**Kick-off: six-rotor camera drone with wheeled landing gear**

A rental firm for film and event crews wants a camera hexacopter that it can hand to a different pilot every week. It will be landed hard, packed in a hurry and flown with whichever battery is charged. We plan 500 a year.

**Size and mass**
- 550 class: opposite motors 550 mm apart.
- Ready to fly, at most 900 mm across the turning propellers and 500 mm high.
- At most 3 kg with camera and battery.

**Must fit**
- The firm's action camera: 59 mm wide, 41 mm high, 21 mm deep, 75 g, with a view 120° across.
- Its four-cell packs: 14.8 V, 5,000 mAh, 150 x 58 x 26 mm, 500 g, EC5 plug.
- Its accessories, which clip to two parallel 10 mm tubes at 60 mm centres. They weigh up to 0.5 kg.

**Flying and filming**
- Ten minutes in the air with the camera alone.
- The picture stays level in roll and tilt: roll 25° each way, tilt from 25° up to straight down.
- Looking level ahead, the camera must not see the landing gear. On flat ground it must not touch down in any pose.
- Live picture to the pilot, and a return and landing if the radio link is lost.
- The pilot must be able to tell nose from tail in the air.
- Rotors balanced to ISO 21940-11, grade G 6.3.

**Hard use**
- Landings at 5 g with full load, plus half that force sideways when drifting.
- Dry weather, 0 to 40 °C, dust and short grass.
- Battery changed without tools. Propellers and wheels changed on location with hand tools, arms and legs in the firm's workshop.

We have a machine shop, an assembly room and an electronics bench. Outside suppliers cover castings, sheet metal, rubber, plastics, composites, springs, circuit boards, gears, printing and finishing.

The designer's answer:

Axes: z up from the floor, x = 0 at the centre, camera toward -x.

## What the brief loads

I estimate 2.44 kg with camera and battery, so 2.94 kg fully loaded.
- Hover, loaded: 2.94 x 9.81 / 6 = 4.8 N a rotor.
- Landing: 2.94 x 9.81 x 5 / 4 = 36 N a leg on four legs, plus 18 N sideways. Without accessories it is 30 N and 15 N.
- One rotor at its current limit: 11 N, taken as 12 N up on its arm.

## Decisions

**1. Propellers as large as the circle allows.** Neighbouring motors stand 275 mm apart. An 11-inch (279 mm) propeller would overlap its neighbour by 4 mm. I take 248 mm, which leaves 27 mm between discs and a span of 798 mm. Neighbours turn opposite ways, so their torques cancel.

**2. Camera in front, battery behind.** With the gimbal under the centre, the nearer front wheel would start about 45° off the lens's axis, inside the 60° half view. I hang it 140 mm ahead instead, where the lens face is level with the front of the wheels. The battery balances it: 0.5 kg at 106 mm against about 0.42 kg at 140 mm. Sliding the gimbal along the rails trims the rest.

**3. The accessory tubes carry both.** Two carbon tubes, 10 mm outside and 8 mm inside, run 305 mm through rubber grommets in aluminium hangers. At 5 g the gimbal puts 10.4 N on each tube, 75 mm beyond its hanger: 780 N mm / 58 mm³ = 13 MPa. The middle stays free for accessories. On its four rubber dampers alone, the gimbal would fall on the crew below if they tore or slipped out. Two slack safety cords therefore tie its floating plate to its mount. At 5 g it pulls 21 N, and each cord is rated at 200 N.

**4. Four legs at the centre, not feet under the motors.** Six feet at the arm ends would put 24 N on each arm, twice the rotor's load, and two would stand ahead of the lens, at the very edge of its view. Four bowed legs bolt under the centre plate, on the diagonals. Each wheel stands parallel to its leg's plane, so it rolls outward as the leg spreads on landing. The price is that the craft can't taxi straight.

**5. Legs in PA6-GF30.** Each is two 3.6 mm bands with webs between, thickened to 5.2 mm at the root. With 2.8 and 4 mm I estimate 90 MPa in a drifting landing, too near the 110 or so that conditioned nylon bears. Only the bay beside the foot keeps 2.8 mm: its lever from the tread, where the ground pushes sideways, is 85 mm, against 194 mm where the root bay ends, so it sees about 90 x 85 / 194 = 39 MPa. Two M3 screws go through the leg into the arm. Alone, about 8 mm from the flange's outer edge, they would share 36 x 107 / 8 = 480 N. A fork therefore reaches inward to two more bolts at 28 mm. The leg is symmetrical, so one moulding fits all four corners.

**6. Moulded arms.** Carbon tubes would need a motor clamp and a root clamp each, twelve more pieces. A PA6-GF30 truss includes the motor pad, the posts between the plates and the speed controller's seat. Just outside the root gusset, the two skirts alone, about 2.3 x 13 mm each, give 12 x 166 / 130 = 15 MPa. The two tail arms are white, the others black.

**7. The bottom plate is the power board.** Two 1.6 mm FR4 plates clamp the arm roots, 41 mm apart. Carbon plates would conduct and need a separate distribution board. Here heavy copper in the lower plate feeds six controllers: 6 x 18 = 108 A at the limit, behind a 120 A plug.

**8. One motor family.** Rotor and gimbal motors share base, steel ring, magnets and two 684 bearings, so the firm stocks one set of these. Stators, shafts, covers and the rings' paint differ.
- Rotors: 850 rpm/V gives 0.0112 N m/A. Loaded hover needs about 0.09 N m against 0.16 rated. Rated thrust is 8.4 N, 1.75 times loaded hover.
- Gimbal: the camera is placed to balance on both axes. A 0.5 mm error on 0.25 kg is 1.2 N mm, and I estimate 2 N mm from the leads. The motors are rated at 40 N mm, so they drive directly.

**9. Nylon propellers that never carry the clamp.** Flanged aluminium sleeves take the screws' force past the nylon to the motor, so creep can't slacken them. At 8,400 rpm, G 6.3 allows 6.3 / 880 x 47 g = 0.34 g mm. I allot 0.10 to the bell, 0.10 to the propeller and 0.14 to the fit of its bore.

**10. Compass on a mast.** In hover the pack gives about 23 A. At deck height, 44 mm above the power board, a lone wire would add 105 µT to the earth's 50 or so. At 218 mm it adds 21 µT, and running each plus lead beside its minus cancels most of that.

**11. Controllers in the wash.** Each hangs under its arm's outer end, below the blades, with an aluminium plate on both faces. A tie over a bar in the arm holds it.

**12. Leads across the gimbal.** The sensor's wires and the video lead form one loom, tied on the cradle near where the axes cross and again under the floating plate. The tilt motor's lead has its own loop. Ties take the pull, not plugs.

## How the pieces are made

- **Injection moulding:** 3,000 arms and 2,000 legs a year justify moulds. Most walls get 0.6° of draft. Where the arm's mould halves shut on each other, the walls lean 4°. The leg needs one slide for its seat and holes.
- **Drilled and routed FR4:** top plate, deck, tray and two gimbal plates. The bottom plate is made as a circuit board.
- **Turned, some then milled:** motor bases, rings, covers, shafts, mast foot.
- **Milled 6061:** gimbal links and rail clips. Flat aluminium parts are laser-cut.
- **Bought:** wound stators, magnets, bearings, tubes, dampers, safety cords, radio units, plugs, screws.

## Order of assembly

1. Build and balance the motors. Fit inserts, motor and controller to each arm.
2. Bolt legs, hangers and power module to the bottom plate, and tape the flight controller on it.
3. Set each arm on its pegs and screw it from below; solder its supply leads.
4. Build deck, transmitter and receiver on the top plate, and fit it with 24 screws. Add the mast.
5. Slide in the rails with the battery tray, then the gimbal's mount. Button the gimbal on by its four dampers and tie its two safety cords.
6. Add wheels and battery. Fit the propellers last.

On location, a propeller needs two screws, a wheel one screw and nut, and the battery two straps and a plug. An arm is a bench job: the top comes off, two leads are unsoldered and one is unplugged (two on the arm with the lamp). A leg has four screws.

## Check against the brief

| Target | Verdict |
|---|---|
| 550 mm motor circle | Met: 2 x 275 |
| 900 mm across, 500 mm high | Met: 798 and 415 mm |
| 3 kg | Estimated 2.44 kg; to be weighed |
| Camera, pack and tube sizes | Met: drawn for 59 x 41 x 21, 150 x 58 x 26 and 10 mm at 60 mm |
| 0.5 kg on the rails | Met: 12.3 x 130 / 4 / 58 = 7 MPa in each tube at 5 g, and woven carbon bears hundreds; flight drops to about 8 minutes |
| Ten minutes | To be tested. 6 x 42.4 W at the shafts, 75% efficiency and 10 W of electronics use 80% of 74 Wh in 10.2 minutes: no real margin, and less with a cold pack. Mass must come off, or the firm be asked for a larger pack |
| Roll 25°, tilt 25° up to 90° down | Met: 30° each way, 30° up, 90° down. How level the picture stays is to be tested |
| Landing gear out of the level view | Met: the wheels start nearly 90° off the lens's axis, the view ends at 60° |
| Camera clear of the ground | Met standing: 22 mm at full roll and worst tilt. To be worked out, then tested, in a hard landing, when tyres, legs and dampers give |
| Live picture, return on lost link | Picture: fitted, to be tested. A lost signal so far only lands the craft: the flight controller must be set to return first |
| Nose from tail | White tail arms and a lamp; to be tested at distance |
| G 6.3 | To be measured; the allotments use the whole limit and must be cut to leave room for measuring error |
| 5 g drifting landing | To be tested. A leg that snaps tips the craft over with its propellers turning, so I want aviation's usual factor of 1.5: 110 / 1.5 = 73 MPa. Bands of 2.8 mm would see 90 MPa, a factor of 1.2. Most of that is sideways bending and twist, which fall at least as fast as the bands thicken: 90 x 2.8 / 3.6 = 70 MPa, a factor of 1.57. That isn't proof of 1.5: drifting loads the lee legs beyond an equal share, and nylon is weaker at 40 °C. Both must be worked in, and the bands thickened to suit, before release. The thicker bands add about 13 g in all and cost 0.1 minute of flight |
| 0 to 40 °C, dust, short grass | To be tested; the controllers depend on the wash, and their heat at 40 °C has yet to be calculated |
| Battery without tools; propellers and wheels on location; arms and legs in the workshop | Met |
| 500 a year | The processes suit it; the hours for two craft a working day are still to be planned |

Still open:
- I estimate the arms' sideways mode at 71 to 87 Hz, and hover is 5,050 / 60 = 84 Hz (92 loaded). Tight balancing can't remove that resonance: the arm must be stiffened sideways until its mode clears both.

Weak spots I accept:
- Looking straight down, a wheel stands only about 4° outside the view, so it shows when the craft leans.
- Tilted up, the camera sees the front propellers.

design.py (build123d, millimetres) builds the pieces and their assembly, and ends with product, the parts list, where each made piece names the folder of its shop programs. Its other words: bodies: what moves as one, the first standing still; joins: how the copies of a body hold; joints: a tree, each at 0 in the pose drawn; flexible: thin and springy; cables: drawn only; order: each copy with the way it comes from, and how far; show: about six seconds of the product at work; carries: the load of its use; yearly: how many are made in a year; spec: the ratings, loads, sizes and flows of such a product; drives: what moves each axis; tools: tool points with their payload; balances: it walks, flies, swims or balances. Part 1 of 4:

FILE: design.py
"""Camera hexacopter of the 550 class, with a two-axis gimbal and four wheeled legs."""

import math

from build123d import *


LOW, HIGH = (Align.CENTER, Align.CENTER, Align.MIN), (Align.CENTER, Align.CENTER, Align.MAX)
DRAFT = 0.6  # on moulded walls
SHUT_OFF = 4  # on walls whose openings a mould's halves shut between them
CLEAR = {2.2: 2.4, 2.5: 2.7, 3: 3.2, 4: 4.1}  # clearance holes by screw size, between machined pieces
FREE = {2: 2.4, 2.2: 2.6, 2.5: 2.9, 3: 3.4, 4: 4.5}  # ISO 273 medium, in moulded, routed and laser-cut pieces
PAD, ESC_TAPE = (20, 16, 1), (30, 16, 1)  # double-sided foam tape
TIE, TIE_HEAD = (2.5, 1), (4.5, 4.5, 3)  # cable ties: the band's width and thickness, and the lock
LEAD_IN = 0.4  # chamfer at the mouth of a close fit
PEG, PEG_HOLE = (1.8, 1.3), 2  # moulded pegs locate arms and legs in the bottom plate

# Centre plates
SHEET = 1.6
BOTTOM_Z, ARM_HEIGHT = 185.4, 41
ARM_Z = BOTTOM_Z + SHEET + ARM_HEIGHT
DECK_Z = ARM_Z + SHEET
PLATE_R, TAB_R, TAB_END, TAB_ROOT = 79, 96, 19.5, (70, 28.5)
TAB_SLOT = (79, 18, 8)
OPENING_R, LUG_W, DECK_SCREW_R = 61, 8, 58
DECK_R, DECK_EAR, DECK_DIAMOND, DECK_WINDOW = 49.5, 9, 33, (28.5, 42.5)
DECK_LAND = (DECK_DIAMOND / 2 + DECK_WINDOW[0]) / 2
ARC_SLOT_R, ARC_SLOT_W, ARC_SLOT_SPAN = 55.5, 11, 26
ESC_PAD = (56, 4.2)  # soldering holes in the bottom plate
MAIN_PADS, SOLDER_HOLES = [(12, 36), (-12, 36)], (3.5, 1.7, 0.9)  # for 10, 16 and 24 AWG
GIMBAL_PADS, VIDEO_PADS = [(43, -4), (47, -4)], [(42, 14), (44, 10)]

# Arm: x from the middle of the craft, z = 0 on its top face
ARM_ANGLES = (330, 30, 90, 150, 210, 270)
MOTOR_R, ARM_PAD_R, ROOT_X, ROOT_HALF = 275, 21.5, 63, 17.5
ARM_EDGE = [(95, ROOT_HALF), (130, 14.4), (172, 13), (215, 15), (250, 19.5), (MOTOR_R, ARM_PAD_R)]
ARM_DEPTH, PAD_DEPTH, PAD_RAMP, GUSSET = 13, 8, (247, 260), (15, 13)
SKIRT, FLANGE, PAD_FLOOR, RIB = 2.4, 2.4, 4, 1.6  # hollow underside
INSIDE_R = SKIRT / 2  # rounds the corners of its pockets
POST_X, POST_Y, POST_SIZE = 90, 14, (10, 8)
HOLLOW_EDGE = [(POST_X + POST_SIZE[0] / 2 - 1, ROOT_HALF), *ARM_EDGE[1:]]  # the skirts' inner faces start their curve inside the posts
POST_CORE = (6.2, 4.6, 13)  # cored from the top, under the plate
TOP_SCREWS = [(68, 8.5), (68, -8.5), (88, 11), (88, -11)]
POST_PEGS = [(86.5, 11.6), (86.5, -11.6)]
TOP_INSERT, POST_INSERT = (2.5, 3.5, 4), (3, 4, 8)  # heat-set inserts: thread, the hole of d + 1 that their maker asks for, length
INSERT_WELL = 1.4  # room for the melt under each insert
BAY_X, BAY_PITCH, BAYS, BAY_HALF, LAST_BAY = 110.5, 23.7, 5, 9.3, (22, 13.5)
LEAD_WAY = (230.7, 9.4, 6)  # start, width and roof of the way for the motor leads
ESC_LAND = (BAY_X + (BAYS - 1) * BAY_PITCH, 1.7)  # start and thickness of the outer bays' floor, the speed controller's seat
LAND_INSET = 1.1  # the flanks of those bays stand this far inside the truss's edge
ESC_RUNNER, RUNNER_Y, SEAT_END = (8.5, RIB), 6.5, 259  # two runners carry that seat on under the ramp
TIE_X, TIE_BAR, TIE_WAY = 248, (4, 2.4), (5.3, 25)  # a tie at the controller's centre of mass passes over a bar sunk in the last window
PAD_VENT = (17.5, 3, 24)

# Outrunner: z = 0 on its foot. Four M3 at 16 and 19, the usual foot of 22 mm stators
MOTOR_D, MOTOR_HOLES, SHAFT_HOLE = 30, [(8, 0), (-8, 0), (0, 9.5), (0, -9.5)], 7.6
BASE_H, BASE_NOTCH = 10.5, (7, 5.5)
BASE_FLOOR, BASE_WALL = 4, 1
TUBE_D, TUBE_FOOT_D, TUBE_H, TUBE_BORE = 11, 12.5, 23, 7.5
BEARING, BEARING_LAND, BEARING_SHIELD, BEARING_SEAT = (4, 9, 4), 5.6, (7.4, 0.3), 8.99  # 684ZZ in an N7 seat
STATOR_Z, STATOR_D, STATOR_H, SLOTS, END_TURN = 11, 22, 12, 12, 1.5
POLES, MAGNET_T = 14, 2
RING_Z, RING_H = 11, 10.5
RING_BORE, SPIGOT_D, SPIGOT_H = 27, 28.4, 3
RING_LIP = (25.4, 0.5)  # the magnets go in from the top and stop on it
COVER_Z = RING_Z + RING_H
COVER_H, COVER_RIM, COVER_TOP_D = 8.5, 4.3, 20
VENT_R, VENT_W, VENT_SPAN, SLIT_W = 11, 4.4, 30, 2
CAP_H, CAP_VENT = 11.5, 3
COVER_ROOM, CAP_ROOM, CAP_BORE = 3.5, 7.5, 26  # hollow of the bells
SHAFT_D, TAIL_D, SEAT_D, COLLAR_D = 4, 3.99, 4.02, 5.5  # the journal is ground h5, a light press fit in the bearings
SHIM, CLIP_GROOVE = (4.1, 5.6, 0.5), (3.2, 0.65)  # the shim is chosen for 0.05 of end play
ROTOR_TAIL, ROTOR_NOSE = 2.4, 2.8
SHAFT_FLAT, LINK_PLAY, SHAFT_END = (0.3, 3.5), 0.15, 1.3  # a gimbal shaft's flat ends in a shoulder each way, and a second E-clip stands behind the link
CLIP_Z, LINK_SLEEVE = -SHIM[2] - 0.62, (4.1, 5.6, 5.5)  # a gimbal link stops on a sleeve under the E-clip
# Balance, grade G 6.3: 0.34 g mm for a rotor of 47 g at 8,400 rpm. The bell is brought within its limit with putty, the propeller by sanding
# the underside of its heavy blade; the propeller's reamed bore adds 0.14 at most
BELL_UNBALANCE, PROP_UNBALANCE = 0.1, 0.1  # g mm
PUTTY = (1.7, 0.9, 20)  # width, height and angle of a usual dab on the magnets' ends; the balancing machine gives its place and weight

# Propeller, 248 across. Blade rows: radius, width in plan, rise from trailing to leading edge, thickness
HUB_L, HUB_W, HUB_T, PROP_SCREWS = 22, 13, 3, 12
PROP_BORE = SEAT_D + 0.01  # reamed, to centre on the shaft's ground nose
HUB_SLEEVE_D, HUB_FLANGE, HUB_PRESS = 4.8, (7.5, 0.5), 0.03  # flanged sleeves take the screws' clamp past the nylon to the bell
BLADE_EDGE = 0.9  # a blunt edge that the melt can fill
BLADE_PITCH = 190
BLADE = [(17, 14, 0.6, 2.9), (25, 19.5, 5, 2.7), (35, 29, 14, 2.6), (46, 29.5, 17, 2.5),
         *[(radius, width, width * BLADE_PITCH / (math.tau * radius), thick)
           for radius, width, thick in ((60, 27.5, 2.3), (80, 23, 2), (100, 16.5, 1.6), (113, 10.5, 1.3), (120, 6.8, 1.1), (124, 2.6, 1))]]
PROP_ANGLES = (73, 79, 82, 101, 72, 93)
PROP_Z = COVER_Z + COVER_H

# Speed controller
ESC_X, ESC_BOARD, SLEEVE_WALL, SLEEVE_BULGE = 241, (44, 24, SHEET), 0.5, 2.8
GAP_PAD, HEAT_PLATE, HEAT_END = (18, 18, 3), (32, 18, 1.5), 17.5  # on both faces, over the transistors
ESC_T = ESC_BOARD[2] + 2 * (GAP_PAD[2] + HEAT_PLATE[2] + SLEEVE_WALL)
SLEEVE_W = ESC_BOARD[1] + 2 * SLEEVE_WALL - 0.2  # shrunk tight on the board's edges
SLEEVE = [(-29, SLEEVE_W, 8.4), (-25.5, SLEEVE_W, 8.4), (-24, SLEEVE_W, ESC_T), (21.5, SLEEVE_W, ESC_T), (24, 19, 7.6), (33, 19, 7.6)]  # x, width, height
ESC_Z = -ARM_DEPTH - ESC_TAPE[2] - ESC_T / 2
LEAD_PITCH, PHASE_PITCH = 3.4, 2.2
ESC_END, BRIDGE_PITCH = 19.5, 6.6  # soldering holes and half bridges
ESC_SUPPLY, ESC_PHASES = [(-ESC_END, 0), (-ESC_END, LEAD_PITCH)], [(ESC_END, k * BRIDGE_PITCH) for k in (1, 0, -1)]
CAPACITOR, CAPACITOR_Y, CAPACITOR_LEADS = (6.3, 8), 8.3, (0.5, 2.5)  # two lie off the board's inner end
BULLET_D, BULLET_X = 4.5, (18, SLEEVE[-1][0])  # 3.5 mm motor connectors in the sleeve's nose

# Leg: x outward, z = 0 under the bottom plate
LEGS = [(330, 315, -1), (30, 45, 1), (150, 135, -1), (210, 225, 1)]  # its arm, its direction, the wheel's side
LEG_W, LEG_BAND, SHIN_BAND, LEG_BOSS, LEG_FILLET = 12, 3.6, 2.8, 12.4, 3  # the bay next to the foot has the lighter bands
LEG_FLANGE = (16, 37, 4.2)  # it shares the arm's two lower screws
LEG_FORK, FORK_SCREWS, FORK_PEGS = (23.5, 23), (-20, 15), (-12, 15)  # reach and gap of two prongs that pass the hanger and are bolted
LEG_POCKET, LEG_POCKET_X = (11, 5, 9), 1  # cores the root from its seat, which leaves a box
ROOT_BAND, LEG_SPINE = 5.2, 3.5  # the bay next to the root has heavier bands, and a wall in the middle plane closes it
WHEEL_D, WHEEL_W, AXLE_X = 84, 20, 115
AXLE_Z = WHEEL_D / 2 - BOTTOM_Z
LEG_BACK = [(LEG_FLANGE[0] / 2, -0.2), (78, -34), (106, -82), (AXLE_X + 4.5, AXLE_Z)]  # root, knee, shin, foot
LEG_BELLY = [(-7, -12.5), (68, -44), (98, -89), (AXLE_X - 3.5, AXLE_Z)]
LEG_WEBS = [(8.5, -6, 90, 4), (33, -10, 70, 3.6), (53, -21, 56, 3.6), (73, -39, 42, 3), (92, -63, 29, 2.4), (108, -101, 15, 2)]  # x, z, slope, thickness
HUB_D, HUB_RIM, HUB_WEB, HUB_BOSS, HUB_BORE, SPOKES, SPOKE_T = 25, 1.7, 2, (9.6, 16), 6.2, 6, 1.3
TYRE_SHOULDER, TREAD_PITCH, TREAD_GROOVE = 5, 3.6, (0.8, 0.5)
AXLE_SLEEVE_D, AXLE_COLLAR, WHEEL_PLAY = 5.9, (9, 4), 0.2
WHEEL_OUT = LEG_W / 2 + AXLE_COLLAR[1] + WHEEL_PLAY + HUB_BOSS[1] / 2

# Payload rails: 10 mm tubes at 60 mm
RAIL_D, RAIL_BORE, RAIL_L, RAIL_X, RAIL_Y, RAIL_DROP = 10, 8, 305, -38.5, 30, 12.4
RAIL_STOP, STOP_SHANK, STOP_BORE = (14.5, 1.2), (7.9, 12), 6  # a plug's head, wider than the hanger's eye, keeps the tray on each rail
RAIL_Z = BOTTOM_Z - RAIL_DROP
HANGER_X, HANGER_W, HANGER_T, HANGER_EYE, HANGER_SCREWS, HANGER_TAP = 65, 22, 4, 14, 16, 7
GROMMET_D, GROMMET_L = 21.5, 11
SLUNG_Z = RAIL_Z - RAIL_DROP - SHEET
TRAY_X, TRAY, TRAY_STEP = 104, (47, 108), (2.5, (9, 44))
TRAY_SLOT, TRAY_PITCH, STRAP_SLOT, STRAP_END = (30, 6.5), 16.5, (19, 26, 12, 2.5), 3.2
BATTERY, BATTERY_ROUND, BATTERY_X, BATTERY_END, VOLTS = (58, 150, 26), 2.5, 106, (48, 17, 0.6), 14.8
STRAP, STRAP_LAP = (10, 1), 44  # two hook-and-loop straps in the pack's white are woven through the tray's slots and lap under the pack
GRIP_PAD, GRIP_PAD_Y = (40, 12, 4), 47  # they draw the pack against two pads, which keep it from sliding and off the screws' heads
TRAY_HEAD = (4, 1.6)  # the pan heads of the tray's screws

# Gimbal
GIMBAL_Z, ROLL_X, TILT_X, TILT_Y = 75, -115, -162, -17
CLIP_XS, CLIP_L, CLIP_R, CLIP_BORE, CLIP_DROP = (-176, -104), 11, 7, RAIL_D + 0.1, 22
CLIP_LEG, CLIP_SLIT, CLIP_SCREW, CLIP_TAP = (3, 13, 5), (-3, 1), 8.5, 9
DAMPER_X, DAMPER_SPAN, DAMPER_GAP, EAR_R = -140, (72, 66), 15, 10
DAMPER_BALL, DAMPER_NECK, DAMPER_LIP = 15, 8, (11, 1.5)
CORD, CORD_SLACK, CORD_AT = (2, 1), 4, (-12, 18)  # two safety cords catch the gimbal if its dampers fail; their holes lie so far from the mount's middle
MOUNT_Z, MOUNT_W, MOUNT_HOLE = RAIL_Z - CLIP_DROP - SHEET, 54, 12
FLOAT_Z = MOUNT_Z - DAMPER_GAP - SHEET
STACK_X, STACK_SCREWS, SPACER, GIMBAL_BOARD, HEAD_T = -121, (40, 32), (5, 6), (50, 42, SHEET), 2
HEAD_WINDOW = (STACK_SCREWS[0] / 2 - 4, STACK_SCREWS[1] - 10)
GIMBAL_BOARD_Z = FLOAT_Z - SPACER[1] - SHEET
HEAD_Z = GIMBAL_BOARD_Z - SPACER[1] - HEAD_T
CUP_D, CUP_BORE, CUP_H, CUP_FLOOR, CUP_SINK, CUP_COLLAR, SCALLOP = 35, 30.2, 10, 6, (6.2, 2), 4.5, (19.4, 3.5)
COLUMN_W, COLUMN_T, COLUMN_SCREWS, COLUMN_TAP, COLUMN_SLOT = 16, 9, 9, 6.5, (27, 14, 4.4)
COLUMN_TOP = HEAD_Z - GIMBAL_Z
LUG_SCREWS, LUG_END, LINK_H, LINK_T, LINK_SIDE, LINK_BEND, LINK_SLOT = (21.5, 27), 30.5, 12, 6, 5, 3.2, 2
LINK_GAP = LINK_SLEEVE[2] - CLIP_Z - CUP_FLOOR
FLAT_Z = CLIP_Z - LINK_SLEEVE[2] - LINK_T / 2
LINK_GROOVE_Z = FLAT_Z - LINK_T / 2 - LINK_PLAY
GIMBAL_TAIL = SHAFT_END + CLIP_GROOVE[1] - LINK_GROOVE_Z
CAMERA, CAMERA_FRONT, LENS, LENS_AT = (21, 59, 41), 5, (22, 7), (15.5, -6)
CAMERA_BACK, CAMERA_GAP = 9, 10.5  # behind the tilt axis and off the cradle's boss: so placed, the camera balances both axes
CRADLE_WALL, CRADLE_BOSS, CRADLE_BACK, CRADLE_W, CRADLE_LUG = LINK_T, (7, 14), 4, 35, (12, 6, 3)
CLAMP_SCREWS, CLAMP_T = 48, 2
SENSOR_BOARD = (22, 20, 1)
SENSOR_COVER, COVER_WALL, COVER_SCREWS, COVER_EAR, COVER_MOUTH = (25.4, 23.4, 9), 1.2, 32, (6, 2), (11.2, 7)
MOTOR_LEAD, SENSOR_WIRE, LOOM = 2.4, 1, (3.4, 2)  # fine-stranded silicone leads; the sensor's wires and the video lead are tied as one loom
LOOM_HOLE, LOOM_HOLES = 3, 4.4  # diameter and pitch of the two holes for each of its ties
CRADLE_TIE_X, PLATE_TIE_AT = -6.6, (-160, -1)  # it is tied where the two axes cross, and ahead of the board's socket
CUP_TIE_ANGLE, HEAD_TIE_X = 40, -133  # the tilt motor's lead is tied to the post's cup, so far from the top, and to the head plate

# Mast and satellite puck
MAST_X, MAST_D, MAST_L, MAST_PAD_R = -46, 4, 150, 16
FOOT_H, FOOT_D, FOOT_TOP_D, FOOT_CONE, FOOT_T, FOOT_SCREW_R, FOOT_LOBE, FOOT_SOCKET = 34, 14, 6.5, 15, 3, 11, 7, 16
FOOT_SET_Z = 23  # a set screw holds the mast, which is turned until the puck's lead points ahead
SEAT_H, SEAT_DISC, SEAT_CONE, SEAT_SOCKET = 11, (36, 2), (22, 7), 7
MAST_Z = DECK_Z + SHEET + FOOT_H - FOOT_SOCKET
SEAT_Z = MAST_Z + MAST_L - SEAT_SOCKET
PUCK_D, DISH_H, DOME_H = 50, 6.5, 5
PUCK_WALL, PUCK_LIP, PUCK_NOTCH = 1.4, 0.9, 4
PUCK_Z = SEAT_Z + SEAT_H + DISH_H
GNSS_BOARD, GNSS_PATCH = (38, 2), (25, 4)
GNSS_PINS, GNSS_PIN = [(16, 0), (0, 16), (0, -16)], (2, 2.4)  # they key the compass to the lead's notch

# Video transmitter: x along its diagonal, z = 0 on the deck
VIDEO_ANGLE, TX_X, TX, SMA_Z = 45, -37.5, (54, 25, 8), 5.8
TX_TAIL, TX_TAB, TX_TAP = 4.5, 7, 6
TX_SCREWS = [(-DECK_LAND, 9), (-DECK_LAND, -9), (DECK_LAND, 0)]  # from under the deck
SINK, FIN_H, FIN_SLOT, FIN_ROWS, FIN_FILES = (46, 25, 12), 8, 0.8, 9, 8
SINK_Z = TX[2]
FAN, FAN_BORE, FAN_HOLES = (25, 10), 23.4, 20  # 25 mm fan
FILE_PITCH, FAN_PILOT = FAN_HOLES / (FIN_FILES - 2), (1.8, 7)  # the fan's screws form their threads in the two outer slits
ANTENNA = [(0, 5.5), (42, 5.5), (84, 4.4), (120, 3.6)]
RISER, VIDEO_X, VIDEO_BOARD = (16, 22, 5), 14, (44, 25, SHEET)
RISER_NOTCH, RISER_NOTCH_Y = (10.5, 9), 2.5  # room for the soldered tails of two sockets
VIDEO_Z = SINK_Z + SINK[2] + RISER[2]
RIBBON_X, RIBBON_PITCH, RIBBON_Y = 10, 2, -10.5

# Flight controller, receiver, power module, lamp
FC_BOARD, FC_SCREWS = (58, 42, SHEET), (48, 32)
CASE_WALL, CASE_PLAY, CASE_H, CASE_BOSS, LID_H, LID_SINK = 1.6, 0.5, 7, 5, 8, 3
RECEIVER, RECEIVER_ROUND, RECEIVER_R, RECEIVER_TIES = (44, 30, 14), 1.5, 31, 24  # two ties draw it against its pad under the deck
POWER_MODULE, POWER_Y, POWER_SCREWS, POWER_LUG = (30, 16, 11), 68, 38, (7, 2)  # bolted under the bottom plate
MAIN_PLUG, PLUG_NOSE, PLUG_AT, PLUG_SLOPE = (10, 21, 14), 7, (31, 70, 139), 40  # EC5, free on its leads
LAMP, LAMP_X, LAMP_BULB = (25, 25, 7), 97, (9, 1.2)
LAMP_PORT = (5.5, 7.6, 2.6)  # micro-USB B

# Sockets: name, pins, x, y, turn. Signals and 5 V go through JST-PH
FC_SOCKETS = [("M1", 3, 10, -17, 0), ("M2", 3, 10, 17, 180), ("M3", 3, 0, 17, 180), ("M4", 3, -10, 17, 180),
              ("M5", 3, -10, -17, 0), ("M6", 3, 0, -17, 0), ("LAMP", 5, 24.5, -6, 90), ("RADIO", 3, -24.5, -7.8, 270),
              ("GIMBAL", 3, -17, 0, 270), ("POWER", 4, 24.5, 6.6, 90), ("GNSS", 6, -24.5, 5, 270)]
GIMBAL_SOCKETS = [("COMMAND", 3, 18, 5, 90), ("SENSOR", 4, -18, 5, 270)]
VIDEO_SOCKETS = [("SPARE", 3, -13, 0, 0), ("AUDIO", 3, -3.5, 0, 0), ("FAN", 3, -12, 5, 180), ("CAMERA", 3, -2, 5, 180)]
SENSOR_SOCKETS = [("SENSOR", 4, 0, 3, 180)]
# The pack's voltage goes through JST-EH only
POWER_PITCH = 2.5
GIMBAL_POWER = [("SUPPLY", 2, 18, -5, 90), ("ROLL", 3, 7, 14, 180), ("TILT", 3, -18, -6, 270)]
VIDEO_POWER = [("SUPPLY", 3, 15, -2.3, 90)]


def polar(radius, angle):
    return radius * math.cos(math.radians(angle)), radius * math.sin(math.radians(angle))


def turn(point, angle):
    c, s = polar(1, angle)
    return point[0] * c - point[1] * s, point[0] * s + point[1] * c


def corners(length, width, x=0):
    return [(x + i * length / 2, j * width / 2) for i, j in ((1, 1), (-1, 1), (-1, -1), (1, -1))]


def lean(height):
    """How far a moulded wall leans in over its height."""
    return height * math.tan(math.radians(DRAFT))


def half_section(points):
    """The half section of a round piece, from (radius, z) corners."""
    with BuildSketch(Plane.XZ) as section:
        Polygon(*points, align=None)
    return section.sketch


LOWER_SCREWS = [turn((POST_X, side * POST_Y), a) for a in ARM_ANGLES for side in (1, -1)]
UPPER_SCREWS = [turn(p, a) for a in ARM_ANGLES for p in TOP_SCREWS]
ESC_PADS = [[turn((ESC_PAD[0], side * ESC_PAD[1]), a) for side in (-1, 1)] for a in ARM_ANGLES]
DECK_SCREWS = [polar(DECK_SCREW_R, 60 * k) for k in range(6)]
FOOT_SCREWS = [polar(FOOT_SCREW_R, 45 + 90 * k) for k in range(4)]
HANGER_HOLES = [(0, rail * RAIL_Y + side * HANGER_SCREWS / 2) for rail in (1, -1) for side in (1, -1)]
CLIP_HOLES = [(x - DAMPER_X, side * (RAIL_Y - CLIP_SCREW)) for x in CLIP_XS for side in (1, -1)]
LEG_HOLES = [turn((0, side * POST_Y), way * (LEGS[1][1] - LEGS[1][0])) for way in (1, -1) for side in (1, -1)]
COLUMN_Z = COLUMN_T / 2 - CUP_FLOOR
CAMERA_Y = TILT_Y + CUP_FLOOR + LINK_GAP + CRADLE_WALL + CAMERA_GAP
LEG_PLACES = [Pos(*polar(POST_X, arm), BOTTOM_Z) * Rot(0, 0, way) for arm, way, side in LEGS]
FORK_HOLES, FORK_PEG_HOLES = ([tuple((leg * Pos(x, side * y)).position)[:2] for leg in LEG_PLACES for side in (1, -1)] for x, y in (FORK_SCREWS, FORK_PEGS))
POWER_HOLES = [(side * POWER_SCREWS / 2, POWER_Y) for side in (1, -1)]
TX_HOLES = [turn(p, VIDEO_ANGLE) for p in TX_SCREWS]
FAN_PILOTS = corners(FAN_HOLES, FAN_HOLES, (FAN[0] - SINK[0]) / 2)


# ---------------------------------------------------------------- frame

def arm_plan(inset, z, points=ARM_EDGE):
    with BuildSketch(Plane.XY.offset(z)) as plan:
        with BuildLine():
            edge = [(x, y - inset) for x, y in points]
            for side in (1, -1):
                Line((ROOT_X + inset, side * edge[0][1]), (edge[0][0], side * edge[0][1]))
                Spline(*[(x, side * y) for x, y in edge], tangents=((1, -0.11 * side), (1, 0)))
            Line((ROOT_X + inset, edge[0][1]), (ROOT_X + inset, -edge[0][1]))
            CenterArc((MOTOR_R, 0), ARM_PAD_R - inset, -90, 180)
        make_face()
    return plan.sketch


def truss_windows(floored):
    """Each bay is crossed by two diagonals and, but for the last, by a spine. Open bays are cored from below, floored ones from the top."""
    triangles = []
    for k in range(BAYS):
        x0, xm, x1 = (BAY_X + (k + f) * BAY_PITCH for f in (0, 0.5, 1))
        for y in (BAY_HALF, -BAY_HALF):
            triangles += [[(x0, y), (xm, 0), (x1, y)], [(x0, y), (x0, 0), (xm, 0)], [(x1, y), (x1, 0), (xm, 0)]]
    x0, x1, wide = x1, x1 + LAST_BAY[0], LAST_BAY[1]
    cross = (x0 + LAST_BAY[0] * BAY_HALF / (BAY_HALF + wide), 0)
    ring = [(x0, BAY_HALF), (x0, -BAY_HALF), (x1, -wide), (x1, wide)]
    triangles += [[ring[k - 1], ring[k], cross] for k in range(4)]
    windows = []
    start, reach = (0, ESC_LAND[1] - ARM_DEPTH) if floored else (-ARM_DEPTH - 1, ARM_DEPTH + 2)
    for triangle in [t for t in triangles if (min(t)[0] >= ESC_LAND[0]) == floored]:
        with BuildPart() as window:
            with BuildSketch(Plane.XY.offset(start)) as mouth:
                (ax, ay), (bx, by), (cx, cy) = triangle
                Polygon(*triangle[::1 if (bx - ax) * (cy - ay) > (by - ay) * (cx - ax) else -1], align=None)
                offset(amount=lean(-start) - RIB / 2, kind=Kind.INTERSECTION)
                fillet(mouth.vertices(), 0.6)
            extrude(amount=reach, taper=DRAFT)
            if triangle == triangles[-1]:
                with BuildSketch(Plane.YZ.offset(x0)) as bar:
                    with Locations((0, -TIE_BAR[1])):
                        Trapezoid(TIE_BAR[0] + 2 * lean(ARM_DEPTH), ARM_DEPTH, 90 - DRAFT, align=(Align.CENTER, Align.MAX))
                    fillet(bar.vertices().group_by(Axis.Y)[-1], TIE_BAR[0] / 2 - 0.5)
                extrude(amount=LAST_BAY[0], mode=Mode.SUBTRACT)
        windows.append(window.part)
    return windows


def arm_posts():
    with BuildPart() as posts:
        with BuildSketch():
            with Locations((POST_X, POST_Y), (POST_X, -POST_Y)):
                RectangleRounded(POST_SIZE[0] + 2 * lean(ARM_HEIGHT / 2), POST_SIZE[1] + 2 * lean(ARM_HEIGHT / 2), 1)
        extrude(amount=-ARM_HEIGHT, taper=DRAFT)
    return posts.part


def arm_runners():
    with BuildPart() as runners:
        with BuildSketch(Plane.XY.offset(-PAD_FLOOR)):
            with Locations((SEAT_END - ESC_RUNNER[0] / 2, 0)), GridLocations(0, 2 * RUNNER_Y, 1, 2):
                RectangleRounded(*ESC_RUNNER, 0.5)
        extrude(amount=PAD_FLOOR - ARM_DEPTH, taper=DRAFT)
    return runners.part


def arm_hollow():
    """The pockets of the underside, between skirts, posts, truss and ribs, with their corners rounded."""
    deep, last = ARM_DEPTH + GUSSET[1] + 1, BAY_X + BAYS * BAY_PITCH
    end = last + LAST_BAY[0]
    with BuildPart() as bosses:
        Box(2 * BAY_X, 2 * ROOT_HALF, FLANGE, align=HIGH)
        with Locations(*TOP_SCREWS):
            Cone(TOP_INSERT[1] + 0.2, TOP_INSERT[1] + 0.3, TOP_INSERT[2] + 3, align=HIGH)
        fillet(bosses.edges().filter_by(GeomType.CIRCLE).group_by(Axis.Z)[-1], INSIDE_R)
    with BuildPart() as hollow:
        loft([arm_plan(SKIRT + lean(FLANGE), -FLANGE, HOLLOW_EDGE), arm_plan(SKIRT - lean(deep - 2 * FLANGE), -deep, HOLLOW_EDGE)], ruled=True)
        with BuildSketch(Plane.XY.offset(-FLANGE)):  # the truss stays, with a rib out to the skirts at each bay
            with Locations((BAY_X, 0)):
                Rectangle(ESC_LAND[0] - BAY_X, 2 * BAY_HALF - 2 * RIB, align=(Align.MIN, Align.CENTER))
            with Locations(*[(BAY_X + k * BAY_PITCH, 0) for k in range(BAYS + 1)], (end, 0), (POST_X, 0)):
                Rectangle(RIB + 0.3, 3 * ARM_PAD_R)
        extrude(amount=-deep, taper=DRAFT, mode=Mode.SUBTRACT)
        with BuildSketch(Plane.XY.offset(-FLANGE)):  # the floored bays' windows open through these flanks
            flank = [(ESC_LAND[0], BAY_HALF - LAND_INSET), (last, BAY_HALF - LAND_INSET), (end, LAST_BAY[1] - LAND_INSET)]
            Polygon(*[(x, -y) for x, y in flank], *flank[::-1], align=None)
        extrude(amount=FLANGE - ARM_DEPTH, taper=SHUT_OFF, mode=Mode.SUBTRACT)
        with Locations((end, 0, 0)):
            Box(3 * ARM_PAD_R, 3 * ARM_PAD_R, PAD_FLOOR, align=(Align.MIN, Align.CENTER, Align.MAX), mode=Mode.SUBTRACT)
        with Locations((BAY_X, 0, -ARM_DEPTH)):
            Box(MOTOR_R, 3 * ARM_PAD_R, deep, align=(Align.MIN, Align.CENTER, Align.MAX), mode=Mode.SUBTRACT)
        add([arm_posts(), arm_runners()], mode=Mode.SUBTRACT)
        fillet([e for pocket in hollow.solids() for e in pocket.edges() - pocket.faces().sort_by(Axis.Z)[0].edges()], INSIDE_R)
        add(bosses.part, mode=Mode.SUBTRACT)
    return hollow.part


def arm_ways():
    """The ways for the motor leads and the tie, open below."""
    with BuildPart() as ways:
        for x, size, roof in (((LEAD_WAY[0] + PAD_RAMP[1]) / 2, (PAD_RAMP[1] - LEAD_WAY[0], LEAD_WAY[1]), LEAD_WAY[2]), (TIE_X, TIE_WAY, PAD_DEPTH)):
            with BuildSketch(Plane.XY.offset(-ARM_DEPTH - 1)):
                with Locations((x, 0)):
                    Rectangle(*size)
            extrude(amount=ARM_DEPTH + 1 - roof, taper=SHUT_OFF)
    return ways.part


def make_arm():
    deep, post_edge = ARM_DEPTH + GUSSET[1] + 1, POST_X + POST_SIZE[0] / 2 - 1
    with BuildPart() as arm:
        loft([arm_plan(0, 0), arm_plan(lean(deep), -deep)], ruled=True)
        add(arm_hollow(), mode=Mode.SUBTRACT)
        with BuildSketch(Plane.XZ):  # underside: root, gusset, beam, ramp and pad
            with BuildLine():
                Polyline((post_edge + GUSSET[0], -ARM_DEPTH), (PAD_RAMP[0], -ARM_DEPTH), (PAD_RAMP[1], -PAD_DEPTH),
                         (2 * MOTOR_R, -PAD_DEPTH), (2 * MOTOR_R, -2 * deep), (0, -2 * deep), (0, -ARM_DEPTH),
                         (post_edge - 1, -ARM_DEPTH), (post_edge - 1, -ARM_DEPTH - GUSSET[1]), (post_edge, -ARM_DEPTH - GUSSET[1]))
                TangentArc((post_edge + GUSSET[0], -ARM_DEPTH), (post_edge, -ARM_DEPTH - GUSSET[1]), tangent=(-1, 0))
            make_face()
        extrude(amount=2 * ARM_PAD_R, both=True, mode=Mode.SUBTRACT)
        add([arm_posts(), arm_runners()])
        with Locations(*[(*p, -ARM_HEIGHT) for p in POST_PEGS]):
            Cone(PEG[0] / 2 - 0.15, PEG[0] / 2, PEG[1], align=HIGH)
        add([*truss_windows(False), *truss_windows(True), arm_ways()], mode=Mode.SUBTRACT)
        with Locations(*TOP_SCREWS):
            Cylinder(TOP_INSERT[1] / 2, TOP_INSERT[2] + INSERT_WELL, align=HIGH, mode=Mode.SUBTRACT)
        with Locations((POST_X, POST_Y, -ARM_HEIGHT), (POST_X, -POST_Y, -ARM_HEIGHT)):
            Cylinder(POST_INSERT[1] / 2, POST_INSERT[2] + INSERT_WELL, align=LOW, mode=Mode.SUBTRACT)
            Cone(1.65, 1.35, ARM_HEIGHT - POST_CORE[2] - 2, align=LOW, mode=Mode.SUBTRACT)
        with BuildSketch() as cores:
            with Locations((POST_X, POST_Y), (POST_X, -POST_Y)):
                Rectangle(*POST_CORE[:2])
            with Locations(*TOP_SCREWS):
                Circle(TOP_INSERT[1] / 2 + 1.3, mode=Mode.SUBTRACT)
            fillet(cores.vertices(), 0.5)
        extrude(amount=-POST_CORE[2], taper=DRAFT, mode=Mode.SUBTRACT)
        with BuildSketch(Plane.XY.offset(-PAD_FLOOR - INSIDE_R)):
            with Locations((MOTOR_R, 0)):
                Circle(SHAFT_HOLE / 2 + 0.4)
                for a in (90, 270):
                    SlotArc(CenterArc((0, 0), PAD_VENT[0] - 0.5, a - PAD_VENT[2] / 2, PAD_VENT[2], mode=Mode.PRIVATE), PAD_VENT[1])
                with Locations(*MOTOR_HOLES):
                    Circle(FREE[3] / 2)
        extrude(amount=PAD_FLOOR + INSIDE_R, taper=DRAFT, mode=Mode.SUBTRACT)
    return arm.part


def plate_outline():
    with BuildSketch() as outline:
        Circle(PLATE_R)
        with Locations(*[Rot(0, 0, a) for a in ARM_ANGLES]):
            Polygon((TAB_ROOT[0], -TAB_ROOT[1]), (TAB_R, -TAB_END), (TAB_R, TAB_END), TAB_ROOT, align=None)
        fillet([v for v in outline.vertices() if math.hypot(v.X, v.Y) > TAB_R], 2)
        fillet([v for v in outline.vertices() if abs(math.hypot(v.X, v.Y) - PLATE_R) < 0.01], 4)
    return outline.sketch


def make_top_plate():
    with BuildPart() as plate:
        extrude(plate_outline(), amount=SHEET)
        with BuildSketch() as opening:
            Circle(OPENING_R)
            with PolarLocations(DECK_SCREW_R + LUG_W / 2, 6):
                SlotCenterToCenter(LUG_W, LUG_W, mode=Mode.SUBTRACT)
            fillet([v for v in opening.vertices() if abs(math.hypot(v.X, v.Y) - OPENING_R) < 0.01], 2)
            with PolarLocations(TAB_SLOT[0], 6, ARM_ANGLES[0]):
                SlotOverall(*TAB_SLOT[1:])
            with Locations(*UPPER_SCREWS, *DECK_SCREWS):
                Circle(FREE[2.5] / 2)
        extrude(amount=SHEET, mode=Mode.SUBTRACT)
    return plate.part


def make_bottom_plate():
    with BuildPart() as plate:
        extrude(plate_outline(), amount=SHEET)
        with BuildSketch():
            for k in range(6):
                SlotArc(CenterArc((0, 0), ARC_SLOT_R, 60 * k - ARC_SLOT_SPAN / 2, ARC_SLOT_SPAN, mode=Mode.PRIVATE), ARC_SLOT_W)
            with Locations(*LOWER_SCREWS):
                Circle(FREE[3] / 2)
            with Locations(*FORK_HOLES, *POWER_HOLES):
                Circle(FREE[2.5] / 2)
            with Locations(*FORK_PEG_HOLES, *[turn(p, a) for a in ARM_ANGLES for p in POST_PEGS]):
                Circle(PEG_HOLE / 2)
            with Locations((HANGER_X, 0), (-HANGER_X, 0)), Locations(*HANGER_HOLES):
                Circle(FREE[2] / 2)
            for d, pads in zip(SOLDER_HOLES, (MAIN_PADS, sum(ESC_PADS, []), GIMBAL_PADS + VIDEO_PADS)):
                with Locations(*pads):
                    Circle(d / 2)
        extrude(amount=SHEET, mode=Mode.SUBTRACT)
    return plate.part


def make_deck():
    with BuildSketch() as window:
        Circle(DECK_WINDOW[1])
        with Locations((DECK_WINDOW[0], 0)):
            Rectangle(DECK_R, 2 * DECK_R, align=(Align.MIN, Align.CENTER), mode=Mode.INTERSECT)
        fillet(window.vertices(), 4)
    with BuildPart() as deck:
        with BuildSketch() as outline:
            Circle(DECK_R)
            with PolarLocations(DECK_SCREW_R - DECK_EAR, 6):
                SlotCenterToCenter(2 * DECK_EAR, DECK_EAR)
            fillet([v for v in outline.vertices() if abs(math.hypot(v.X, v.Y) - DECK_R) < 0.01], 4)
            with Locations((MAST_X, 0)):
                Circle(MAST_PAD_R + 1)
            fillet([v for v in outline.vertices() if abs(math.hypot(v.X - MAST_X, v.Y) - MAST_PAD_R - 1) < 0.01], 4)
        extrude(amount=SHEET)
        with BuildSketch() as windows:
            with Locations(*[Rot(0, 0, 45 + 90 * k) for k in range(4)]):
                add(window.sketch)
            with Locations((MAST_X, 0)):
                Circle(MAST_PAD_R, mode=Mode.SUBTRACT)
            fillet([v for v in windows.vertices() if abs(math.hypot(v.X - MAST_X, v.Y) - MAST_PAD_R) < 0.01], 2)
            RectangleRounded(DECK_DIAMOND, DECK_DIAMOND, 3, rotation=45)
            with Locations(*DECK_SCREWS, *TX_HOLES, *[(MAST_X + x, y) for x, y in FOOT_SCREWS]):
                Circle(FREE[2.5] / 2)
        extrude(amount=SHEET, mode=Mode.SUBTRACT)
    return deck.part


# ---------------------------------------------------------------- landing gear

def leg_cores():
    """What the mould's slide takes out from the seat: the root's pocket, the fork's gap and the screw holes."""
    deep = LEG_FLANGE[2] + 0.5
    with BuildPart() as cores:
        with BuildSketch():
            with Locations((LEG_POCKET_X, 0)):
                RectangleRounded(*LEG_POCKET[:2], 2)
        extrude(amount=-LEG_POCKET[2], taper=2)
        with BuildSketch():
            with Locations((-LEG_FLANGE[0] / 2, 0)):
                RectangleRounded(LEG_FORK[0], LEG_FORK[1], 3, align=(Align.MAX, Align.CENTER))
        extrude(amount=-deep, taper=2)
        with Locations(*LEG_HOLES):
            Cylinder(FREE[3] / 2, deep, align=HIGH)
        with Locations((FORK_SCREWS[0], 0)), GridLocations(0, 2 * FORK_SCREWS[1], 1, 2):
            Cylinder(FREE[2.5] / 2, deep, align=HIGH)
    return cores.part


def leg_bays(bow, band):
    """The rounded windows between the two bands and their webs, from the root to the foot."""
    with BuildSketch() as windows:
        add(bow)
        offset(amount=-band)
        for x, z, slope, web in LEG_WEBS:
            with Locations((x, z)):
                Rectangle(3 * LEG_W, web, rotation=slope, mode=Mode.SUBTRACT)
        with Locations((AXLE_X, AXLE_Z)):
            Rectangle(2 * LEG_BOSS, LEG_BOSS + 1, mode=Mode.SUBTRACT)
        Rectangle(2 * LEG_WEBS[0][0], LEG_FLANGE[1], mode=Mode.SUBTRACT)
    bays = []
    for bay in windows.faces().sort_by(Axis.X):
        ends = bay.edges().filter_by(GeomType.LINE).sort_by(SortBy.LENGTH)
        bays.append(bay.fillet_2d(min(LEG_FILLET, 0.43 * ends[0].length), ends.vertices()))
    return bays


def make_leg():
    with BuildSketch(Plane.XZ) as bow:
        with BuildLine():
            for root, *shin in (LEG_BACK, LEG_BELLY):
                TangentArc(shin[0], root, tangent=-(ThreePointArc(*shin) % 0))
            Polyline(LEG_BACK[0], (LEG_BELLY[0][0], LEG_BACK[0][1]), LEG_BELLY[0])
            Line(LEG_BACK[-1], LEG_BELLY[-1])
        make_face()
    bays = leg_bays(bow.sketch_local, LEG_BAND)[:-1] + leg_bays(bow.sketch_local, SHIN_BAND)[-1:]
    with BuildSketch() as root:
        add(bays[0])
        offset(amount=LEG_BAND - ROOT_BAND)
    bays[0] = root.sketch_local.face()
    with BuildPart() as half:
        extrude(bow.sketch - [Plane.XZ * bay for bay in bays], amount=LEG_W / 2 - 0.2, dir=(0, -1, 0))
        draft([f for f in half.faces() if abs(f.normal_at().Y) < 0.5], Plane.XZ, DRAFT)
        with BuildSketch(Plane.XZ):
            add(bays[0])
            offset(amount=ROOT_BAND / 4)
        extrude(amount=LEG_SPINE / 2)
        with Locations(Plane.XZ), Locations((AXLE_X, AXLE_Z)):
            Cone(LEG_BOSS / 2, LEG_BOSS / 2 - lean(LEG_W / 2), LEG_W / 2, align=LOW)
        for out, more in ((0, lean(LEG_FLANGE[1] / 2)), (LEG_FLANGE[1] / 2, 0)):
            with BuildSketch(Plane.XZ.offset(out)):
                with Locations((LEG_FLANGE[0] / 2 + more, 0)):
                    Rectangle(LEG_FORK[0] + LEG_FLANGE[0] / 2 + 2 * more, LEG_FLANGE[2] + more, align=Align.MAX)
        loft()
        chamfer(half.edges().filter_by(Axis.Z).group_by(Axis.Y)[0], 1.5)
    with BuildPart() as leg:
        add(half.part)
        mirror(about=Plane.XZ)
        add(leg_cores(), mode=Mode.SUBTRACT)
        with Locations(Plane.XZ), Locations((AXLE_X, AXLE_Z)):
            Cylinder(FREE[4] / 2, LEG_W, mode=Mode.SUBTRACT)
        with Locations((FORK_PEGS[0], 0)), GridLocations(0, 2 * FORK_PEGS[1], 1, 2):
            Cone(PEG[0] / 2, PEG[0] / 2 - 0.15, PEG[1], align=LOW)
    return leg.part


def make_wheel_hub():
    rim, boss, half, long = HUB_D / 2, HUB_BOSS[0] / 2, WHEEL_W / 2, HUB_BOSS[1] / 2
    with BuildPart() as hub:
        revolve(half_section([(HUB_BORE / 2, 0), (rim + lean(half), 0), (rim, half), (rim - HUB_RIM, half),
                              (rim - HUB_RIM - 0.4, HUB_WEB / 2), (boss + 0.3, HUB_WEB / 2), (boss, long),
                              (HUB_BORE / 2 + lean(long), long)]), Axis.Z)
        with BuildSketch():
            with PolarLocations((boss + rim - HUB_RIM) / 2, SPOKES):
                Rectangle(rim - HUB_RIM - boss + 1.2, SPOKE_T + lean(2 * long))
        extrude(amount=long - 0.5, taper=DRAFT)
        mirror(about=Plane.XY)
    return hub.part

def make_tyre():
    with BuildPart() as tyre:
        with BuildSketch(Plane.XZ) as section:
            Polygon((HUB_D / 2, -WHEEL_W / 2), (WHEEL_D / 2 - 0.5, -WHEEL_W / 2), (WHEEL_D / 2, 0),
                    (WHEEL_D / 2 - 0.5, WHEEL_W / 2), (HUB_D / 2, WHEEL_W / 2), align=None)
            fillet(section.vertices().group_by(Axis.X)[1], TYRE_SHOULDER)
            for k in (-1, 0, 1):
                with Locations((WHEEL_D / 2 - 0.2 * abs(k), k * TREAD_PITCH)):
                    Ellipse(TREAD_GROOVE[1], TREAD_GROOVE[0] / 2, mode=Mode.SUBTRACT)
        revolve(axis=Axis.Z)
    return tyre.part


AXLE_SLEEVE_L = AXLE_COLLAR[1] + HUB_BOSS[1] + 2 * WHEEL_PLAY
AXLE_SLEEVE = [(AXLE_SLEEVE_D / 2 - 0.3, AXLE_SLEEVE_L), (AXLE_SLEEVE_D / 2, AXLE_SLEEVE_L - 0.3), (AXLE_SLEEVE_D / 2, AXLE_COLLAR[1]),
               (AXLE_COLLAR[0] / 2, AXLE_COLLAR[1]), (AXLE_COLLAR[0] / 2, 0)]


def make_axle_sleeve():
    with BuildPart() as sleeve:
        revolve(half_section([*AXLE_SLEEVE, (CLEAR[4] / 2, 0), (CLEAR[4] / 2, AXLE_SLEEVE_L)]), Axis.Z)
    return sleeve.part


# ---------------------------------------------------------------- rails and battery tray

STOP_OUTSIDE = [(STOP_SHANK[0] / 2 - LEAD_IN, -STOP_SHANK[1]), (STOP_SHANK[0] / 2, LEAD_IN - STOP_SHANK[1]), (STOP_SHANK[0] / 2, 0),
                (RAIL_STOP[0] / 2, 0), (RAIL_STOP[0] / 2, RAIL_STOP[1])]


def make_rail_stop():
    with BuildPart() as stop:
        revolve(half_section([*STOP_OUTSIDE, (STOP_BORE / 2, RAIL_STOP[1]), (STOP_BORE / 2, -STOP_SHANK[1])]), Axis.Z)
    return stop.part


def make_hanger():
    with BuildPart() as hanger:
        with BuildSketch():
            Circle(HANGER_W / 2)
            Rectangle(HANGER_W, RAIL_DROP, align=(Align.CENTER, Align.MIN))
            Circle(HANGER_EYE / 2, mode=Mode.SUBTRACT)
        extrude(amount=HANGER_T / 2, both=True)
        with Locations(Plane.ZX.offset(RAIL_DROP)), GridLocations(0, HANGER_SCREWS, 1, 2):
            Cylinder(1, HANGER_TAP, align=HIGH, mode=Mode.SUBTRACT)
    return hanger.part


def make_tray():
    with BuildPart() as tray:
        with BuildSketch() as outline:
            Rectangle(TRAY[0] - 2 * TRAY_STEP[0], TRAY[1])
            with GridLocations(0, sum(TRAY_STEP[1]), 1, 2):
                Rectangle(TRAY[0], TRAY_STEP[1][1] - TRAY_STEP[1][0])
            fillet([v for v in outline.vertices() if abs(v.X) < TRAY[0] / 2 - 1], 1.7)
            with GridLocations(0, TRAY_PITCH, 1, 5):
                SlotOverall(*TRAY_SLOT, mode=Mode.SUBTRACT)
            with GridLocations(2 * STRAP_SLOT[0], 2 * STRAP_SLOT[1], 2, 2):
                SlotOverall(*STRAP_SLOT[2:], rotation=90, mode=Mode.SUBTRACT)
                with GridLocations(0, STRAP_SLOT[2] - STRAP_END, 1, 2):
                    Circle(STRAP_END / 2, mode=Mode.SUBTRACT)
            with Locations(*HANGER_HOLES):  # each hanger screw has a land of its own
                Circle(3.2)
            fillet([v for v in outline.vertices() if any(abs(math.dist((v.X, v.Y), p) - 3.2) < 0.01 for p in HANGER_HOLES)], 1.3)
            with Locations(*HANGER_HOLES):
                Circle(FREE[2] / 2, mode=Mode.SUBTRACT)
        extrude(amount=SHEET)
    return tray.part


# ---------------------------------------------------------------- motors

BASE_OUTSIDE = [(TUBE_D / 2 - 0.3, TUBE_H), (TUBE_D / 2, TUBE_H - 0.3), (TUBE_D / 2, STATOR_Z), (TUBE_FOOT_D / 2, STATOR_Z),
                (TUBE_FOOT_D / 2, BASE_H), (MOTOR_D / 2, BASE_H), (MOTOR_D / 2, 0.4), (MOTOR_D / 2 - 0.4, 0)]
BASE_INSIDE = [(BEARING_SEAT / 2 + 0.3, TUBE_H), (BEARING_SEAT / 2, TUBE_H - 0.3), (BEARING_SEAT / 2, TUBE_H - BEARING[2]),
               (TUBE_BORE / 2, TUBE_H - BEARING[2]), (TUBE_BORE / 2, BEARING[2]), (BEARING_SEAT / 2, BEARING[2]),
               (BEARING_SEAT / 2, 0.3), (BEARING_SEAT / 2 + 0.3, 0)]


def make_motor_base():
    with BuildPart() as base:
        revolve(half_section([*BASE_OUTSIDE, *BASE_INSIDE[::-1]]), Axis.Z)
        with BuildSketch(Plane.XY.offset(BASE_FLOOR)):
            Circle(MOTOR_D / 2 - BASE_WALL)
            Circle(TUBE_FOOT_D / 2, mode=Mode.SUBTRACT)
        extrude(amount=BASE_H, mode=Mode.SUBTRACT)
        with Locations((MOTOR_D / 2, 0, BASE_H)):
            Box(4 * BASE_WALL, *BASE_NOTCH, align=HIGH, mode=Mode.SUBTRACT)
        with Locations(*MOTOR_HOLES):
            Cylinder(1.5, BASE_FLOOR, align=LOW, mode=Mode.SUBTRACT)
    return base.part


RING_OUTSIDE = [(SPIGOT_D / 2 - 0.22, RING_H + SPIGOT_H), (SPIGOT_D / 2 - 0.02, RING_H + SPIGOT_H - 0.3), (SPIGOT_D / 2 - 0.02, RING_H),
                (MOTOR_D / 2, RING_H), (MOTOR_D / 2, 0)]
RING_INSIDE = [(RING_BORE / 2 + 0.2, RING_H + SPIGOT_H), (RING_BORE / 2, RING_H + SPIGOT_H - LEAD_IN), (RING_BORE / 2, RING_LIP[1]),
               (RING_LIP[0] / 2, RING_LIP[1]), (RING_LIP[0] / 2, 0)]


def make_rotor_ring():
    with BuildPart() as ring:
        revolve(half_section([*RING_OUTSIDE, *RING_INSIDE[::-1]]), Axis.Z)
    return ring.part


COVER_OUTSIDE = [(COVER_TOP_D / 2, COVER_H), (MOTOR_D / 2, COVER_RIM), (MOTOR_D / 2, 0)]
COVER_INSIDE = [(SPIGOT_D / 2, 0), (SPIGOT_D / 2, COVER_ROOM), (SHAFT_D / 2, COVER_ROOM)]
CAP_OUTSIDE = [(MOTOR_D / 2 - 0.6, CAP_H), (MOTOR_D / 2, CAP_H - 0.6), (MOTOR_D / 2, 0)]
CAP_INSIDE = [(SPIGOT_D / 2, 0), (SPIGOT_D / 2, COVER_ROOM), (CAP_BORE / 2, COVER_ROOM), (CAP_BORE / 2, CAP_ROOM), (SHAFT_D / 2, CAP_ROOM)]


def bell_vents():
    with BuildSketch() as vents:
        for k in range(4):
            SlotArc(CenterArc((0, 0), VENT_R, 45 + 90 * k - VENT_SPAN / 2, VENT_SPAN, mode=Mode.PRIVATE), VENT_W)
        with PolarLocations(VENT_R, 4):
            SlotOverall(VENT_W, SLIT_W)
    return vents.sketch


def make_bell_cover():
    with BuildPart() as cover:
        revolve(half_section([*COVER_OUTSIDE, *COVER_INSIDE, (SHAFT_D / 2, COVER_H)]), Axis.Z)
        extrude(bell_vents(), amount=COVER_H, dir=(0, 0, 1), mode=Mode.SUBTRACT)
        with GridLocations(PROP_SCREWS, 0, 2, 1):
            Hole(1.5)
    return cover.part


def make_gimbal_cap():
    with BuildPart() as cap:
        revolve(half_section([*CAP_OUTSIDE, *CAP_INSIDE, (SHAFT_D / 2, CAP_H)]), Axis.Z)
        with Locations(Plane.XZ), Locations((0, (COVER_ROOM + CAP_ROOM) / 2, -CAP_BORE / 2 + 1)):
            Cylinder(CAP_VENT / 2, MOTOR_D / 2, align=HIGH, mode=Mode.SUBTRACT)
    return cap.part


def shaft_profile(tail, collar_top, top):
    """From the top: press seat, collar, journal, groove for the E-clip, tail."""
    seat, collar, journal, groove, end = SEAT_D / 2, COLLAR_D / 2, SHAFT_D / 2, CLIP_GROOVE[0] / 2, TAIL_D / 2
    return [(seat - 0.3, top), (seat, top - 0.3), (seat, collar_top), (collar, collar_top), (collar, TUBE_H), (journal, TUBE_H),
            (journal, -SHIM[2]), (groove, -SHIM[2]), (groove, -SHIM[2] - CLIP_GROOVE[1]), (end, -SHIM[2] - CLIP_GROOVE[1]),
            (end, 0.3 - tail), (end - 0.3, -tail)]


ROTOR_SHAFT = shaft_profile(ROTOR_TAIL, COVER_Z + COVER_ROOM, PROP_Z + ROTOR_NOSE)
GIMBAL_SHAFT = shaft_profile(GIMBAL_TAIL, COVER_Z + CAP_ROOM, COVER_Z + CAP_H)


def make_rotor_shaft():
    with BuildPart() as shaft:
        revolve(half_section([(0, ROTOR_SHAFT[0][1]), *ROTOR_SHAFT, (0, -ROTOR_TAIL)]), Axis.Z)
    return shaft.part


def make_gimbal_shaft():
    with BuildPart() as shaft:
        revolve(half_section([(0, GIMBAL_SHAFT[0][1]), *GIMBAL_SHAFT, (0, -GIMBAL_TAIL)]), Axis.Z)
        with Locations((0, 0, LINK_GROOVE_Z - CLIP_GROOVE[1])):
            add(make_ring(CLIP_GROOVE[0], COLLAR_D, CLIP_GROOVE[1]), mode=Mode.SUBTRACT)
        with Locations((SHAFT_D / 2 - SHAFT_FLAT[0], 0, FLAT_Z)):
            Box(SHAFT_D, SHAFT_D, SHAFT_FLAT[1], align=(Align.MIN, Align.CENTER, Align.CENTER), mode=Mode.SUBTRACT)
    return shaft.part


def make_stator_core():
    with BuildPart() as core:
        with BuildSketch():
            Circle(STATOR_D / 2)
            Circle(STATOR_D / 2 - 0.8, mode=Mode.SUBTRACT)
            with PolarLocations(STATOR_D / 2, SLOTS, 180 / SLOTS):
                Rectangle(3, 1.4, mode=Mode.SUBTRACT)
            with PolarLocations(STATOR_D / 2 - 2.5, SLOTS):
                Rectangle(4, 1.4)
            Circle(TUBE_D / 2 + 1.3)
            Circle(TUBE_D / 2 + 0.02, mode=Mode.SUBTRACT)
        extrude(amount=STATOR_H)
    return core.part


def make_winding():
    with BuildPart() as winding:
        with BuildSketch(*[Plane.YZ.rotated((0, 0, 360 * k / SLOTS)).offset(TUBE_D / 2 + 1.4) for k in range(SLOTS)]):
            with Locations((0, STATOR_H / 2)):
                SlotOverall(STATOR_H + 2 * END_TURN, 3.4, rotation=90)
                Rectangle(1.4, STATOR_H, mode=Mode.SUBTRACT)
        extrude(amount=3)
        with BuildSketch(Plane.XY.offset(-END_TURN - 1)):  # the joints between the coils
            Circle(STATOR_D / 2 - 1.5)
            Circle(TUBE_D / 2 + 2, mode=Mode.SUBTRACT)
        extrude(amount=1.5)
    return winding.part


def make_magnet_ring():
    with BuildPart() as magnets:
        with BuildSketch():
            Circle(RING_BORE / 2 - 0.03)
            Circle(RING_BORE / 2 - MAGNET_T, mode=Mode.SUBTRACT)
            with PolarLocations(RING_BORE / 2 - MAGNET_T, POLES):
                Rectangle(MAGNET_T + 1, 1, mode=Mode.SUBTRACT)
        extrude(amount=STATOR_H)
        chamfer(magnets.edges().filter_by(GeomType.CIRCLE).group_by(SortBy.RADIUS)[-1], 0.3)
    return magnets.part


def blade_section(radius, width, rise, thick):
    """A flat-bottomed aerofoil; it leads with its +y edge."""
    edge = HUB_T if radius == HUB_L / 2 else max(BLADE_EDGE, thick - (radius - HUB_L / 2) / 8)
    under = lambda f: (f * width / 2, (HUB_T - thick) / 2 + f * rise / 2)
    over = lambda f, part: (under(f)[0], under(f)[1] + edge + part * (thick - edge))
    with BuildSketch(Plane.YZ.offset(radius)) as section:
        with BuildLine():
            Polyline(over(-1, 0), under(-1), under(1), over(1, 0))
            Spline(over(1, 0), over(0.7, 0.75), over(0.25, 1), over(-0.4, 0.65), over(-1, 0))
        make_face()
    return section.sketch


def make_propeller_ccw():
    with BuildPart() as propeller:
        Box(HUB_L, HUB_W, HUB_T, align=LOW)
        blade = loft([blade_section(*row) for row in [(HUB_L / 2, HUB_W, 0, HUB_T), *BLADE]])
        add(blade, rotation=(0, 0, 180))
        Cylinder(PROP_BORE / 2, HUB_T, align=LOW, mode=Mode.SUBTRACT)
        with GridLocations(PROP_SCREWS, 0, 2, 1):
            Cylinder(HUB_SLEEVE_D / 2, HUB_T, align=LOW, mode=Mode.SUBTRACT)
    return propeller.part


def make_propeller_cw():
    with BuildPart() as propeller:
        add(make_propeller_ccw())
        mirror(about=Plane.XZ, mode=Mode.REPLACE)
    return propeller.part


HUB_SLEEVE_R = (HUB_SLEEVE_D + HUB_PRESS) / 2
HUB_SLEEVE = [(HUB_SLEEVE_R - 0.1, 0), (HUB_SLEEVE_R, 0.3), (HUB_SLEEVE_R, HUB_T), (HUB_FLANGE[0] / 2, HUB_T), (HUB_FLANGE[0] / 2, HUB_T + HUB_FLANGE[1])]


def make_hub_sleeve():
    with BuildPart() as sleeve:
        revolve(half_section([*HUB_SLEEVE, (CLEAR[3] / 2, HUB_T + HUB_FLANGE[1]), (CLEAR[3] / 2, 0)]), Axis.Z)
    return sleeve.part


# ---------------------------------------------------------------- gimbal

def clip_outline():
    with BuildSketch() as outline:
        Circle(CLIP_R)
        near, far, top = CLIP_LEG
        Polygon((near, -CLIP_DROP), (far, -CLIP_DROP), (far, top), (near, top), align=None)
        fillet([v for v in outline.vertices() if v.X > CLIP_R or v.Y < -CLIP_R], 0.6)
        fillet([v for v in outline.vertices() if abs(math.hypot(v.X, v.Y) - CLIP_R) < 0.01 and v.X > 0], 2.2)
    return outline.sketch


def make_rail_clip():
    """A screw from the top pinches it on the rail; another from below carries the gimbal's mount."""
    with BuildPart() as clip:
        extrude(clip_outline(), amount=CLIP_L / 2, both=True)
        Hole(CLIP_BORE / 2)
        chamfer([e for e in clip.edges().filter_by(GeomType.CIRCLE) if abs(e.radius - CLIP_BORE / 2) < 0.01], LEAD_IN)
        with Locations((0, CLIP_SLIT[0])):
            Box(2 * CLIP_LEG[1], CLIP_SLIT[1], CLIP_L, align=(Align.MIN, Align.CENTER, Align.CENTER), mode=Mode.SUBTRACT)
        with Locations(Plane.ZX.offset(CLIP_SLIT[0])), Locations((0, CLIP_SCREW)):
            Cylinder(1.25, CLIP_DROP, align=HIGH, mode=Mode.SUBTRACT)
            Cylinder(CLEAR[2.5] / 2, 2 * CLIP_R, align=LOW, mode=Mode.SUBTRACT)
    return clip.part


def make_gimbal_mount():
    with BuildPart() as mount:
        with BuildSketch() as outline:
            Rectangle(DAMPER_SPAN[0], MOUNT_W)
            with GridLocations(DAMPER_SPAN[0], 0, 2, 1):
                SlotCenterToCenter(DAMPER_SPAN[1], 2 * EAR_R, rotation=90)
            fillet([v for v in outline.vertices() if abs(abs(v.Y) - MOUNT_W / 2) < 0.01], 5)
            Circle(MOUNT_HOLE / 2, mode=Mode.SUBTRACT)
            with Locations(*corners(*DAMPER_SPAN)):
                Circle(DAMPER_NECK / 2, mode=Mode.SUBTRACT)
            with Locations((CORD_AT[0], 0)), GridLocations(0, 2 * CORD_AT[1], 1, 2):
                Circle(LOOM_HOLE / 2, mode=Mode.SUBTRACT)
            with Locations(*CLIP_HOLES):
                Circle(FREE[2.5] / 2, mode=Mode.SUBTRACT)
        extrude(amount=SHEET)
    return mount.part


def make_floating_plate():
    with BuildPart() as plate:
        with BuildSketch() as outline:
            with GridLocations(DAMPER_SPAN[0], 0, 2, 1):
                SlotCenterToCenter(DAMPER_SPAN[1], 2 * EAR_R, rotation=90)
            Rectangle(DAMPER_SPAN[0], GIMBAL_BOARD[1] + 4)
            fillet([v for v in outline.vertices() if abs(v.Y) < DAMPER_SPAN[1] / 2 - 1], 8)
            with Locations(*corners(*DAMPER_SPAN)):
                Circle(DAMPER_NECK / 2, mode=Mode.SUBTRACT)
            with Locations(*corners(*STACK_SCREWS, STACK_X - DAMPER_X)):
                Circle(FREE[2.5] / 2, mode=Mode.SUBTRACT)
            with Locations((CORD_AT[0], 0)), GridLocations(0, 2 * CORD_AT[1], 1, 2):
                Circle(LOOM_HOLE / 2, mode=Mode.SUBTRACT)
            with Locations((PLATE_TIE_AT[0] - DAMPER_X, PLATE_TIE_AT[1])), GridLocations(0, LOOM_HOLES, 1, 2):
                Circle(LOOM_HOLE / 2, mode=Mode.SUBTRACT)
        extrude(amount=SHEET)
    return plate.part
